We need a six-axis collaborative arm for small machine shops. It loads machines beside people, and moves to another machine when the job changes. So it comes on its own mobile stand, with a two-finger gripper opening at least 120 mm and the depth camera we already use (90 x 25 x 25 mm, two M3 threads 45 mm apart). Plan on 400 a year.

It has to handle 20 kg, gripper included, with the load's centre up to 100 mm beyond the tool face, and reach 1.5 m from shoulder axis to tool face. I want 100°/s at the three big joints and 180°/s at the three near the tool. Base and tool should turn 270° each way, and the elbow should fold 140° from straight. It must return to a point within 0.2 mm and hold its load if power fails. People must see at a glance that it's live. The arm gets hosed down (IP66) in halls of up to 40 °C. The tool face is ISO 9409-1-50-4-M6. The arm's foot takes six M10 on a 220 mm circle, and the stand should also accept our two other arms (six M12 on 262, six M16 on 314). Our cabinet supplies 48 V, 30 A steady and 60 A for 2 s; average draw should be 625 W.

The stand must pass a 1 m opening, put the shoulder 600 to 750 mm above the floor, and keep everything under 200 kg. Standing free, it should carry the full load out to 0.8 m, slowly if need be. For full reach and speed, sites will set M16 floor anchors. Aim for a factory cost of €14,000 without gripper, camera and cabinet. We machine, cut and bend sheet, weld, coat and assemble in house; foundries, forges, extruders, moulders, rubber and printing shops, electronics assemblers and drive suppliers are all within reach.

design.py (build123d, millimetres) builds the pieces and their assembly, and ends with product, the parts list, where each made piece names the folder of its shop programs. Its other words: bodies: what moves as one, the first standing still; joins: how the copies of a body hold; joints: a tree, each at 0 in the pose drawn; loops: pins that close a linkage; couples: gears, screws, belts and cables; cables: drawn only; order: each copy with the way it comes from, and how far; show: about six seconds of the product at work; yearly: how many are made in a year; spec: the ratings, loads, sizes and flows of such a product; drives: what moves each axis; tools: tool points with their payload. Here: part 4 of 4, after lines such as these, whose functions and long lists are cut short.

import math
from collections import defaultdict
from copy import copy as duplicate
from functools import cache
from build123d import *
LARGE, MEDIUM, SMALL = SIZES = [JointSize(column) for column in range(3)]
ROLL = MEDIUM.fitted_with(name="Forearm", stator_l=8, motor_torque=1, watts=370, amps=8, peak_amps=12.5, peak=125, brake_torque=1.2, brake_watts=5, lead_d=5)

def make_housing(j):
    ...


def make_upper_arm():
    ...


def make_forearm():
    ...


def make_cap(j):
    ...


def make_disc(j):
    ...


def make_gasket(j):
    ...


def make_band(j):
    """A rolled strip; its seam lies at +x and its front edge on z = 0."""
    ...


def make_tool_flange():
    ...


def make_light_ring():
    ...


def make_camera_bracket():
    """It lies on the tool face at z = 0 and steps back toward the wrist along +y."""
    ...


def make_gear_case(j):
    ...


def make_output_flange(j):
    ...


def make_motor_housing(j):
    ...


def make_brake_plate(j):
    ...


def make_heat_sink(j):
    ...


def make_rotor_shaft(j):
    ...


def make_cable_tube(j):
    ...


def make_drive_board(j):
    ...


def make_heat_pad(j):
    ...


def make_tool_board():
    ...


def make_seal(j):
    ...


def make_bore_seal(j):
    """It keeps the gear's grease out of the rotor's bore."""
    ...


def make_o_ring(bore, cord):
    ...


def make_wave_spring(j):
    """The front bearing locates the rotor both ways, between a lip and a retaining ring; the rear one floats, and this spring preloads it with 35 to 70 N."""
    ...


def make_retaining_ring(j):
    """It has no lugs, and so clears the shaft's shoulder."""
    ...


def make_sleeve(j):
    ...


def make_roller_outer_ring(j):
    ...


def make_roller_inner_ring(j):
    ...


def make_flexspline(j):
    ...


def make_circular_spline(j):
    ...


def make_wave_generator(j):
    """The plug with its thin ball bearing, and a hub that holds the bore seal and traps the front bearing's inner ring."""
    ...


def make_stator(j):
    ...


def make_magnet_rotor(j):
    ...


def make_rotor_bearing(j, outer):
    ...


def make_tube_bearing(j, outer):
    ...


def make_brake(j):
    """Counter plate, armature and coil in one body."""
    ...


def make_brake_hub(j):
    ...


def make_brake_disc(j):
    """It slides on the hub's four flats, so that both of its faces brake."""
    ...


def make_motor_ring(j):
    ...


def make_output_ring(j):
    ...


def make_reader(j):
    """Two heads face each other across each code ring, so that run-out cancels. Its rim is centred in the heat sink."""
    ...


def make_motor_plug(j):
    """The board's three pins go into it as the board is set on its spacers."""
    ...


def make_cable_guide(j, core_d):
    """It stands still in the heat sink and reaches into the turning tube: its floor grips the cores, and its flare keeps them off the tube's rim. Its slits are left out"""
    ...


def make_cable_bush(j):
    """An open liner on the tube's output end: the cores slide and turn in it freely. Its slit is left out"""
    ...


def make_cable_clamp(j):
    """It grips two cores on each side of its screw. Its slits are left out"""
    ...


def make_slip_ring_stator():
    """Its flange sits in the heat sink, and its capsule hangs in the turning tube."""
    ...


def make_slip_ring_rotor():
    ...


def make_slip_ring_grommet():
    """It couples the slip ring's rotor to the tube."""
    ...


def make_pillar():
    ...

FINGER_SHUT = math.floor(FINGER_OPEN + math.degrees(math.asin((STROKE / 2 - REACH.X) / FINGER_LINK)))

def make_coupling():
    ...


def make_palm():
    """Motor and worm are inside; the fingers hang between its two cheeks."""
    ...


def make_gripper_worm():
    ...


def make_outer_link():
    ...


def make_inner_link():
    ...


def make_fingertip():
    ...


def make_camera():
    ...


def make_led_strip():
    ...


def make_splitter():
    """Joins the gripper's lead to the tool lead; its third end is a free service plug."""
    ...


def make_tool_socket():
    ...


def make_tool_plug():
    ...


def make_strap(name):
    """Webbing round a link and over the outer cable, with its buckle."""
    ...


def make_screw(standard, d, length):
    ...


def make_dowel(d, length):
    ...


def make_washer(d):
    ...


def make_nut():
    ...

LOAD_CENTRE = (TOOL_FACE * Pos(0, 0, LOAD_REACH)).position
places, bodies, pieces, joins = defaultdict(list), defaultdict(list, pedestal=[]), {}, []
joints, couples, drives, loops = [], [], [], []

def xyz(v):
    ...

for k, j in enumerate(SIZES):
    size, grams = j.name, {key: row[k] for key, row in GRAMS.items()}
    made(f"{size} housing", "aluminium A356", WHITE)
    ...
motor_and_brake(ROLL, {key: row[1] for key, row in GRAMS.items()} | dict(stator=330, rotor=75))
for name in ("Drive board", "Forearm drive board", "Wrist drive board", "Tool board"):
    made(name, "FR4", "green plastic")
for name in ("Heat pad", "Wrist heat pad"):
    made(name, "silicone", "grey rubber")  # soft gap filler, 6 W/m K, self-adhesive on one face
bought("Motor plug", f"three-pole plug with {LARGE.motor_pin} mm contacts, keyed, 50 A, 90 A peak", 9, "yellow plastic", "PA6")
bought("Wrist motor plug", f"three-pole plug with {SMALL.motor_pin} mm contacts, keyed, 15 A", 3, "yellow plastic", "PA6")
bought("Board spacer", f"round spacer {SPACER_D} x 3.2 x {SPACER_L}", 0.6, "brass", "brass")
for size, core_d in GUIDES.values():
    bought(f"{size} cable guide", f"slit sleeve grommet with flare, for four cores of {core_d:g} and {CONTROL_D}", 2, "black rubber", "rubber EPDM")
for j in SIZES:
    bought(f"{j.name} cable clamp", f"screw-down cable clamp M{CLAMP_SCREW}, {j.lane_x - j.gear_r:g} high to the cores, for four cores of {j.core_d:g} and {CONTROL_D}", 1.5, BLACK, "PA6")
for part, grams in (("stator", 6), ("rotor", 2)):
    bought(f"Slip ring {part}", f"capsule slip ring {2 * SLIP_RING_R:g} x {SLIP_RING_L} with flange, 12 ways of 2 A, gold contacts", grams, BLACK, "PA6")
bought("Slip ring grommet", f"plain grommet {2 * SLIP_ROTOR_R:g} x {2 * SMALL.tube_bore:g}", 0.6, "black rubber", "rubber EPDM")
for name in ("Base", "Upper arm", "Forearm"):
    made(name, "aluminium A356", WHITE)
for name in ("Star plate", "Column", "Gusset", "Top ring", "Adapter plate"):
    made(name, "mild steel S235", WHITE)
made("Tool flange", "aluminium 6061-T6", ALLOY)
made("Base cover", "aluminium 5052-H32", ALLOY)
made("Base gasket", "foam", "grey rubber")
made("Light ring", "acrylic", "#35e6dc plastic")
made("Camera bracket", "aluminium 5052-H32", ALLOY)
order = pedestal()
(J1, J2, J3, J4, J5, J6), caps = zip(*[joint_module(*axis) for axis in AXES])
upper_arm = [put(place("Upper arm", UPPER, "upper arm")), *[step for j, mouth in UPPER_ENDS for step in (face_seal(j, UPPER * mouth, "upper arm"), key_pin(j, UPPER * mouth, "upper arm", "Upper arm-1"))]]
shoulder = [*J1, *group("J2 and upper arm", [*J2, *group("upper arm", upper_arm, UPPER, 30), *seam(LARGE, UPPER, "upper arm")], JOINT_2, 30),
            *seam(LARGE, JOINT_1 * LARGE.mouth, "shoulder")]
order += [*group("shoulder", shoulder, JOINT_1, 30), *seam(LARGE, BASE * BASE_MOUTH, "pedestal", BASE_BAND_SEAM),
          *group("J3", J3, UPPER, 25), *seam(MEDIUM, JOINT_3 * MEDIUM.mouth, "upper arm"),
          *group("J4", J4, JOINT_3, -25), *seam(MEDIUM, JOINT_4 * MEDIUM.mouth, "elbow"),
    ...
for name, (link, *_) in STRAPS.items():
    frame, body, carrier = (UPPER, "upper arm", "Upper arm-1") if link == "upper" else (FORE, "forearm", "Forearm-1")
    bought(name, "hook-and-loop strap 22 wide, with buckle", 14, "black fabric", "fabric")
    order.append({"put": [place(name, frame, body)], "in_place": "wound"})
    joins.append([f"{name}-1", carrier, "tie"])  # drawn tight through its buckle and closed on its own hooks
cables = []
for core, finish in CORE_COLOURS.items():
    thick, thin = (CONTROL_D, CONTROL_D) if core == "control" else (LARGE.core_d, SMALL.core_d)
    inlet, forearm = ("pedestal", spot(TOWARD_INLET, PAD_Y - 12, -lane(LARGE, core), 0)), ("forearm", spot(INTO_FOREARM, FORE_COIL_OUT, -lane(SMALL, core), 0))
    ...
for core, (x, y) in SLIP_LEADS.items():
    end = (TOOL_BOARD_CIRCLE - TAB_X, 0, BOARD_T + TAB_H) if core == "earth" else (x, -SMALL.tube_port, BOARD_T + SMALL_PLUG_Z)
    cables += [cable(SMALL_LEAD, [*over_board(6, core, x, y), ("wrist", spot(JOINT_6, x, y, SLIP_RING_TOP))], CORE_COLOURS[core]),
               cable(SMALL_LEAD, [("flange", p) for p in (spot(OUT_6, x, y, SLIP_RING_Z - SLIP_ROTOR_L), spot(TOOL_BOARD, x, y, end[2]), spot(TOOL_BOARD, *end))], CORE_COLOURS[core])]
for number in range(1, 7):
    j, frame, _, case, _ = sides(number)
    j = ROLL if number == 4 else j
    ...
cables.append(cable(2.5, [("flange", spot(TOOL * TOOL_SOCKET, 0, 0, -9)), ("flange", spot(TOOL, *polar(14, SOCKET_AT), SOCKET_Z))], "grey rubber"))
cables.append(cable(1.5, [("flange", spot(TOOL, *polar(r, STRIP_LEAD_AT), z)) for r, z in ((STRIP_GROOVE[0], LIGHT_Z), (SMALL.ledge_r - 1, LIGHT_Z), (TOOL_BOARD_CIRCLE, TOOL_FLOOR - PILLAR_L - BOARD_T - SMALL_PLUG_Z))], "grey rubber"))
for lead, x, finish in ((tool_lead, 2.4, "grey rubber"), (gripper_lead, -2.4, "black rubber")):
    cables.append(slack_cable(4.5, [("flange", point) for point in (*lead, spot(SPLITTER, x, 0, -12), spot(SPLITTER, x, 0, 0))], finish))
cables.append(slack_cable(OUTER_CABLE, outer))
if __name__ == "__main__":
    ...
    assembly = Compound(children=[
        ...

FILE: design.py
        *[at * make_flexspline(MEDIUM) for at in places["Medium flexspline"]],  # Medium flexspline
        *[at * make_wave_generator(MEDIUM) for at in places["Medium wave generator"]],  # Medium wave generator
        *[at * make_output_flange(MEDIUM) for at in places["Medium output flange"]],  # Medium output flange
        *[at * make_cable_tube(MEDIUM) for at in places["Medium cable tube"]],  # Medium cable tube
        *[at * make_brake_disc(MEDIUM) for at in places["Medium brake disc"]],  # Medium brake disc
        *[at * make_brake_hub(MEDIUM) for at in places["Medium brake hub"]],  # Medium brake hub
        *[at * make_motor_ring(MEDIUM) for at in places["Medium motor encoder ring"]],  # Medium motor encoder ring
        *[at * make_output_ring(MEDIUM) for at in places["Medium output encoder ring"]],  # Medium output encoder ring
        *[at * make_bore_seal(MEDIUM) for at in places["Medium bore seal"]],  # Medium bore seal
        *[at * make_wave_spring(MEDIUM) for at in places["Medium wave spring"]],  # Medium wave spring
        *[at * make_retaining_ring(MEDIUM) for at in places["Medium retaining ring"]],  # Medium retaining ring
        *[at * make_heat_sink(MEDIUM) for at in places["Medium heat sink"]],  # Medium heat sink
        *[at * make_rotor_bearing(MEDIUM, outer=False) for at in places["Medium bearing inner ring"]],  # Medium bearing inner ring
        *[at * make_rotor_bearing(MEDIUM, outer=True) for at in places["Medium bearing outer ring"]],  # Medium bearing outer ring
        *[at * make_tube_bearing(MEDIUM, outer=False) for at in places["Medium tube bearing inner ring"]],  # Medium tube bearing inner ring
        *[at * make_tube_bearing(MEDIUM, outer=True) for at in places["Medium tube bearing outer ring"]],  # Medium tube bearing outer ring
        *[at * make_cable_guide(MEDIUM, MEDIUM.core_d) for at in places["Medium cable guide"]],  # Medium cable guide
        *[at * make_cable_bush(MEDIUM) for at in places["Medium cable bush"]],  # Medium cable bush
        *[at * make_cable_clamp(MEDIUM) for at in places["Medium cable clamp"]],  # Medium cable clamp
        *[at * make_brake(MEDIUM) for at in places["Medium brake"]],  # Medium brake
        *[at * make_roller_outer_ring(MEDIUM) for at in places["Medium roller outer ring"]],  # Medium roller outer ring
        *[at * make_roller_inner_ring(MEDIUM) for at in places["Medium roller inner ring"]],  # Medium roller inner ring
        *[at * make_circular_spline(MEDIUM) for at in places["Medium circular spline"]],  # Medium circular spline
        *[at * make_reader(MEDIUM) for at in places["Medium encoder reader"]],  # Medium encoder reader
        *[at * make_cap(MEDIUM) for at in places["Medium cap"]],  # Medium cap
        *[at * make_disc(MEDIUM) for at in places["Medium disc"]],  # Medium disc
        *[at * make_sleeve(MEDIUM) for at in places["Medium sleeve"]],  # Medium sleeve
        *[at * make_gasket(MEDIUM) for at in places["Medium gasket"]],  # Medium gasket
        *[at * make_cable_guide(MEDIUM, SMALL.core_d) for at in places["Forearm cable guide"]],  # Forearm cable guide
        *[at * make_stator(ROLL) for at in places["Forearm stator"]],  # Forearm stator
        *[at * make_magnet_rotor(ROLL) for at in places["Forearm magnet rotor"]],  # Forearm magnet rotor
        *[at * make_brake(ROLL) for at in places["Forearm brake"]],  # Forearm brake
        *[at * make_brake_disc(ROLL) for at in places["Forearm brake disc"]],  # Forearm brake disc
        *[at * make_brake_hub(ROLL) for at in places["Forearm brake hub"]],  # Forearm brake hub
        *[at * make_drive_board(MEDIUM) for at in places["Forearm drive board"]],  # Forearm drive board
        *[at * make_housing(SMALL) for at in places["Small housing"]],  # Small housing
        *[at * make_gear_case(SMALL) for at in places["Small gear case"]],  # Small gear case
        *[at * make_motor_housing(SMALL) for at in places["Small motor housing"]],  # Small motor housing
        *[at * make_brake_plate(SMALL) for at in places["Small brake plate"]],  # Small brake plate
        *[at * make_stator(SMALL) for at in places["Small stator"]],  # Small stator
        *[at * make_seal(SMALL) for at in places["Small seal"]],  # Small seal
        *[at * make_rotor_shaft(SMALL) for at in places["Small rotor shaft"]],  # Small rotor shaft
        *[at * make_magnet_rotor(SMALL) for at in places["Small magnet rotor"]],  # Small magnet rotor
        *[at * make_flexspline(SMALL) for at in places["Small flexspline"]],  # Small flexspline
        *[at * make_wave_generator(SMALL) for at in places["Small wave generator"]],  # Small wave generator
        *[at * make_output_flange(SMALL) for at in places["Small output flange"]],  # Small output flange
        *[at * make_cable_tube(SMALL) for at in places["Small cable tube"]],  # Small cable tube
        *[at * make_brake_disc(SMALL) for at in places["Small brake disc"]],  # Small brake disc
        *[at * make_brake_hub(SMALL) for at in places["Small brake hub"]],  # Small brake hub
        *[at * make_motor_ring(SMALL) for at in places["Small motor encoder ring"]],  # Small motor encoder ring
        *[at * make_output_ring(SMALL) for at in places["Small output encoder ring"]],  # Small output encoder ring
        *[at * make_bore_seal(SMALL) for at in places["Small bore seal"]],  # Small bore seal
        *[at * make_wave_spring(SMALL) for at in places["Small wave spring"]],  # Small wave spring
        *[at * make_retaining_ring(SMALL) for at in places["Small retaining ring"]],  # Small retaining ring
        *[at * make_heat_sink(SMALL) for at in places["Small heat sink"]],  # Small heat sink
        *[at * make_rotor_bearing(SMALL, outer=False) for at in places["Small bearing inner ring"]],  # Small bearing inner ring
        *[at * make_rotor_bearing(SMALL, outer=True) for at in places["Small bearing outer ring"]],  # Small bearing outer ring
        *[at * make_tube_bearing(SMALL, outer=False) for at in places["Small tube bearing inner ring"]],  # Small tube bearing inner ring
        *[at * make_tube_bearing(SMALL, outer=True) for at in places["Small tube bearing outer ring"]],  # Small tube bearing outer ring
        *[at * make_motor_plug(SMALL) for at in places["Wrist motor plug"]],  # Wrist motor plug
        *[at * make_cable_guide(SMALL, SMALL.core_d) for at in places["Small cable guide"]],  # Small cable guide
        *[at * make_cable_bush(SMALL) for at in places["Small cable bush"]],  # Small cable bush
        *[at * make_cable_clamp(SMALL) for at in places["Small cable clamp"]],  # Small cable clamp
        *[at * make_brake(SMALL) for at in places["Small brake"]],  # Small brake
        *[at * make_roller_outer_ring(SMALL) for at in places["Small roller outer ring"]],  # Small roller outer ring
        *[at * make_roller_inner_ring(SMALL) for at in places["Small roller inner ring"]],  # Small roller inner ring
        *[at * make_circular_spline(SMALL) for at in places["Small circular spline"]],  # Small circular spline
        *[at * make_reader(SMALL) for at in places["Small encoder reader"]],  # Small encoder reader
        *[at * make_heat_pad(SMALL) for at in places["Wrist heat pad"]],  # Wrist heat pad
        *[at * make_drive_board(SMALL) for at in places["Wrist drive board"]],  # Wrist drive board
        *[at * make_cap(SMALL) for at in places["Small cap"]],  # Small cap
        *[at * make_disc(SMALL) for at in places["Small disc"]],  # Small disc
        *[at * make_sleeve(SMALL) for at in places["Small sleeve"]],  # Small sleeve
        *[at * make_gasket(SMALL) for at in places["Small gasket"]],  # Small gasket
        *[at * make_slip_ring_stator() for at in places["Slip ring stator"]],  # Slip ring stator
        *[at * make_slip_ring_rotor() for at in places["Slip ring rotor"]],  # Slip ring rotor
        *[at * make_slip_ring_grommet() for at in places["Slip ring grommet"]],  # Slip ring grommet
        *[at * make_upper_arm() for at in places["Upper arm"]],  # Upper arm
        *[at * make_band(LARGE) for at in places["Large band"]],  # Large band
        *[at * make_band(MEDIUM) for at in places["Medium band"]],  # Medium band
        *[at * make_forearm() for at in places["Forearm"]],  # Forearm
        *[at * make_band(SMALL) for at in places["Small band"]],  # Small band
        *[at * make_tool_flange() for at in places["Tool flange"]],  # Tool flange
        *[at * make_light_ring() for at in places["Light ring"]],  # Light ring
        *[at * make_led_strip() for at in places["LED strip"]],  # LED strip
        *[at * make_tool_socket() for at in places["Tool socket"]],  # Tool socket
        *[at * make_pillar() for at in places["Pillar"]],  # Pillar
        *[at * make_tool_board() for at in places["Tool board"]],  # Tool board
        *[at * make_palm() for at in places["Gripper palm"]],  # Gripper palm
        *[at * make_gripper_worm() for at in places["Gripper worm"]],  # Gripper worm
        *[at * make_outer_link() for at in places["Gripper outer link"]],  # Gripper outer link
        *[at * make_inner_link() for at in places["Gripper inner link"]],  # Gripper inner link
        *[at * make_fingertip() for at in places["Gripper fingertip"]],  # Gripper fingertip
        *[at * make_camera_bracket() for at in places["Camera bracket"]],  # Camera bracket
        *[at * make_camera() for at in places["Camera"]],  # Camera
        *[at * make_coupling() for at in places["Gripper coupling"]],  # Gripper coupling
        *[at * make_tool_plug() for at in places["Tool plug"]],  # Tool plug
        *[at * make_splitter() for at in places["Splitter"]],  # Splitter
        *[at * make_strap("Shoulder strap") for at in places["Shoulder strap"]],  # Shoulder strap
        *[at * make_strap("Upper arm strap") for at in places["Upper arm strap"]],  # Upper arm strap
        *[at * make_strap("Elbow strap") for at in places["Elbow strap"]],  # Elbow strap
        *[at * make_strap("Wrist strap") for at in places["Wrist strap"]],  # Wrist strap
        *[at * make_nut() for at in places["Nut M16"]],  # Nut M16
        *[at * make_washer(16) for at in places["Washer M16"]],  # Washer M16
        *[at * make_screw("ISO4762", 12, 25) for at in places["Screw M12x25"]],  # Screw M12x25
        *[at * make_dowel(8, 16) for at in places["Dowel 8x16"]],  # Dowel 8x16
        *[at * make_screw("ISO7380", 3, 8) for at in places["Button screw M3x8"]],  # Button screw M3x8
        *[at * make_washer(10) for at in places["Washer M10"]],  # Washer M10
        *[at * make_screw("ISO4762", 10, 35) for at in places["Screw M10x35"]],  # Screw M10x35
        *[at * make_o_ring(25, 1.5) for at in places["O-ring 25x1.5"]],  # O-ring 25x1.5
        *[at * make_screw("ISO4762", 3, 10) for at in places["Screw M3x10"]],  # Screw M3x10
        *[at * make_o_ring(158, 1.5) for at in places["O-ring 158x1.5"]],  # O-ring 158x1.5
        *[at * make_dowel(3, 14) for at in places["Dowel 3x14"]],  # Dowel 3x14
        *[at * make_dowel(4, 12) for at in places["Dowel 4x12"]],  # Dowel 4x12
        *[at * make_dowel(4, 10) for at in places["Dowel 4x10"]],  # Dowel 4x10
        *[at * make_screw("ISO4762", 3, 20) for at in places["Screw M3x20"]],  # Screw M3x20
        *[at * make_screw("ISO4026", 2.5, 3) for at in places["Set screw M2.5x3"]],  # Set screw M2.5x3
        *[at * make_o_ring(138, 2) for at in places["O-ring 138x2"]],  # O-ring 138x2
        *[at * make_screw("ISO4762", 2.5, 5) for at in places["Screw M2.5x5"]],  # Screw M2.5x5
        *[at * make_screw("ISO4762", 8, 90) for at in places["Screw M8x90"]],  # Screw M8x90
        *[at * make_screw("ISO4762", 12, 45) for at in places["Screw M12x45"]],  # Screw M12x45
        *[at * make_screw("ISO4762", 4, 16) for at in places["Screw M4x16"]],  # Screw M4x16
        *[at * make_screw("ISO4762", 3, 14) for at in places["Screw M3x14"]],  # Screw M3x14
        *[at * make_screw("ISO4762", 4, 14) for at in places["Screw M4x14"]],  # Screw M4x14
        *[at * make_dowel(6, 16) for at in places["Dowel 6x16"]],  # Dowel 6x16
        *[at * make_screw("ISO4762", 4, 12) for at in places["Screw M4x12"]],  # Screw M4x12
        *[at * make_o_ring(114, 1.5) for at in places["O-ring 114x1.5"]],  # O-ring 114x1.5
        *[at * make_dowel(3, 10) for at in places["Dowel 3x10"]],  # Dowel 3x10
        *[at * make_dowel(3, 12) for at in places["Dowel 3x12"]],  # Dowel 3x12
        *[at * make_screw("ISO4762", 3, 16) for at in places["Screw M3x16"]],  # Screw M3x16
        *[at * make_o_ring(105, 2) for at in places["O-ring 105x2"]],  # O-ring 105x2
        *[at * make_screw("ISO4762", 5, 65) for at in places["Screw M5x65"]],  # Screw M5x65
        *[at * make_screw("ISO4762", 8, 35) for at in places["Screw M8x35"]],  # Screw M8x35
        *[at * make_screw("ISO4762", 4, 10) for at in places["Screw M4x10"]],  # Screw M4x10
        *[at * make_dowel(5, 12) for at in places["Dowel 5x12"]],  # Dowel 5x12
        *[at * make_o_ring(73, 1.5) for at in places["O-ring 73x1.5"]],  # O-ring 73x1.5
        *[at * make_dowel(3, 6) for at in places["Dowel 3x6"]],  # Dowel 3x6
        *[at * make_dowel(2.5, 12) for at in places["Dowel 2.5x12"]],  # Dowel 2.5x12
        *[at * make_dowel(3, 8) for at in places["Dowel 3x8"]],  # Dowel 3x8
        *[at * make_screw("ISO4762", 2.5, 12) for at in places["Screw M2.5x12"]],  # Screw M2.5x12
        *[at * make_o_ring(68, 1.5) for at in places["O-ring 68x1.5"]],  # O-ring 68x1.5
        *[at * make_screw("ISO4762", 3, 45) for at in places["Screw M3x45"]],  # Screw M3x45
        *[at * make_screw("ISO4762", 5, 30) for at in places["Screw M5x30"]],  # Screw M5x30
        *[at * make_screw("ISO4762", 3, 8) for at in places["Screw M3x8"]],  # Screw M3x8
        *[at * make_screw("ISO4762", 2.5, 10) for at in places["Screw M2.5x10"]],  # Screw M2.5x10
        *[at * make_screw("ISO10642", 6, 25) for at in places["Sunk screw M6x25"]],  # Sunk screw M6x25
        *[at * make_screw("ISO7380", 2.5, 5) for at in places["Button screw M2.5x5"]],  # Button screw M2.5x5
        *[at * make_screw("ISO10642", 5, 20) for at in places["Sunk screw M5x20"]],  # Sunk screw M5x20
        *[at * make_screw("ISO10642", 4, 14) for at in places["Sunk screw M4x14"]],  # Sunk screw M4x14
        *[at * make_o_ring(8, 1) for at in places["O-ring 8x1"]],  # O-ring 8x1
        *[at * make_screw("ISO4762", 3, 6) for at in places["Screw M3x6"]],  # Screw M3x6
        *[at * make_screw("ISO4762", 3, 12) for at in places["Screw M3x12"]],  # Screw M3x12
        *[at * make_dowel(6, 20) for at in places["Dowel 6x20"]],  # Dowel 6x20
        *[at * make_screw("ISO4762", 6, 20) for at in places["Screw M6x20"]],  # Screw M6x20
        *[at * make_screw("ISO4762", 5, 40) for at in places["Screw M5x40"]],  # Screw M5x40
    ])

product = {
    "name": "Six-axis collaborative robot arm on a pedestal",
    "yearly": 400,
    "pieces": pieces,
    "bodies": dict(bodies),
    "joins": joins,
    "joints": joints,
    "couples": couples,
    "loops": loops,
    # The payload's centre may lie up to 100 beyond the tool face. Stretched out with it the arm asks 620 N m of J2, 279 of J3 and 46 of J4 and J5,
    # which are rated 720, 280, 80 and 64. What is left to their peak torque speeds it up. Their brakes hold 1080, 450, 120 and 100.
    # At peak torque or in a brake stop, J2 tilts the bearing of J1 with 960 N m, J3 that of J4 with 390, and J4 that of J5 with 125;
    # they may carry 1200, 500 and 150. The seam at the forearm's end holds half as much again as J4 can give.
    # J2 can turn all round, as on a ledge or a wall; here the controller keeps the arm clear of pedestal and floor.
    "drives": drives,
    # Standing free, the pedestal tips between two legs at 520 N m. The controller's two safety limits then hold for all six axes together:
    #   350 N m on the base, which is the whole payload to a reach of 0.9 m;
    #   the energy of motion of arm, payload and rotors stays under half of the work that would tip the robot from its pose. That leaves 40 J
    #     with the empty arm drawn in, and 6 J at 350 N m, where J1, J2 or J3 alone may run at 25, 18 or 34 degrees a second.
    # For the whole reach and speed, the site's four anchor rods M16 take the place of the feet, in the same holes and between the same nuts.
    "tools": [{"on": "Tool flange-1", "at": xyz(LOAD_CENTRE), "payload_kg": 20}],
    # Supply rails, all from the cabinet by Arm plug and Base inlet, and then from board to board
    #   Drive, 48 V, 13 A typical, 30 A for good and 60 A for 2 s, by a precharge resistor and two contactors in its plus, with the braking chopper on
    #     the arm's side of them: red and blue cores of 4 mm2 on XT60 plugs as far as J4. A 10 A fuse on the Forearm drive board guards the 1 mm2
    #     cores and VH plugs of the wrist. The controller shares this power out: one large axis at a time gets its rated torque at top speed.
    #     The blue core is never switched, and is the only return of all three rails. If it breaks, the brakes beyond the break close.
    #   Logic, 48 V, fused 2 A: in the green control cable of four cores of 0.25 mm2, with Safe and the CAN pair. It stays on through a stop.
    #     Each drive board makes 3.3 V, 0.2 A of it for processor, bus and encoders. The tool board makes 24 V, 2 A of it for the LED strip and,
    #     by a fuse, the grey cable and Tool socket, the gripper.
    #   Safe, 48 V, fused 2 A: in the control cable too. It alone feeds the six brakes and, by a 12 V converter on each board, the gate drivers.
    #     The stop buttons on cabinet and pendant ramp the axes down; then the safety relay opens Safe and the contactors, so that the bridges
    #     are dead and the brakes close whatever a processor does or a motor feeds back. A key on the cabinet closes Safe alone, and the
    #     pendant then frees one brake at a time without drive power.
    #   5 V, 0.7 A: the cabinet's USB port, by the black outer cable, for the camera.
    #   Earth: the inlet's shell on the base, then the yellow core, as thick as the drive's, to the tab under one screw of each board, and so to the housing.
    # Each joint's own drive board has
    #   the motor on its three-phase bridge (orange cable: 3 x 6 mm2 for 42 A rated and 63 A peak on J1 and J2, 4 mm2 for 28 and 44 A on J3,
    #     1.5 mm2 for 8 and 12.5 A on J4, 0.75 mm2 for 6.5 and 11 A at the wrist), with a thermistor; the bridge lies over the heat pad,
    #     on J1 to J3 on filled vias, and its 36, 19, 6 and 5 W go by heat sink, motor housing and gear case into the casting,
    #   a ceramic DC link for the bridge's ripple at 40 kHz: 48 capacitors for up to 27 A on J1 to J3, 12 for 5 A on J4, 9 for 4 A at the wrist,
    #   the brake on a low-side switch whose state the processor reads back (brown cable), both encoders on one serial input (grey cable).
    # The inner cores are gripped at the rear of each tube only. They run loose through tube and bush into a slack coil, and are gripped again
    # at the next motor or the inlet, 0.5 to 1.9 m further on. The joint winds or unwinds the coil by about a quarter of its turns, so that the
    # cores bend and are neither wrung nor stretched. The tool flange has no room for a coil: J6 passes Logic, its return, the bus and earth by a slip ring.
    # The camera's cable is an accessory: its loops don't last a whole turn, and the controller's limits are set narrower while it is strapped on.
    "cables": cables,
    "order": order,
    "show": [
        {"move": {"J1": -35, "J2": 25, "J3": 22, "J5": 3}, "seconds": 1.2},
        {"move": {"near finger": FINGER_SHUT - 8}, "seconds": 0.6},
        {"move": {"J1": 0, "J2": 10, "J3": -25, "J4": 40, "J5": -30}, "seconds": 1.2},
        {"move": {"J1": 45, "J2": 30, "J3": 10, "J4": 0, "J5": 25, "J6": -60}, "seconds": 1.4},
        {"move": {"near finger": 0}, "seconds": 0.6},
        {"move": {"J1": 0, "J2": 0, "J3": 0, "J5": 0, "J6": 0}, "seconds": 1.4},
    ],
    "spec": {"grams": 162000, "volts": 48, "watts": 625, "ip": 66, "mates": [["Tool flange-1", "PCD 50"], ["Base-1", "PCD 220"]],
             "loads": [{"on": "Tool flange-1", "newtons": 200, "way": [0, 0, -1], "at": xyz(LOAD_CENTRE)}]},
}
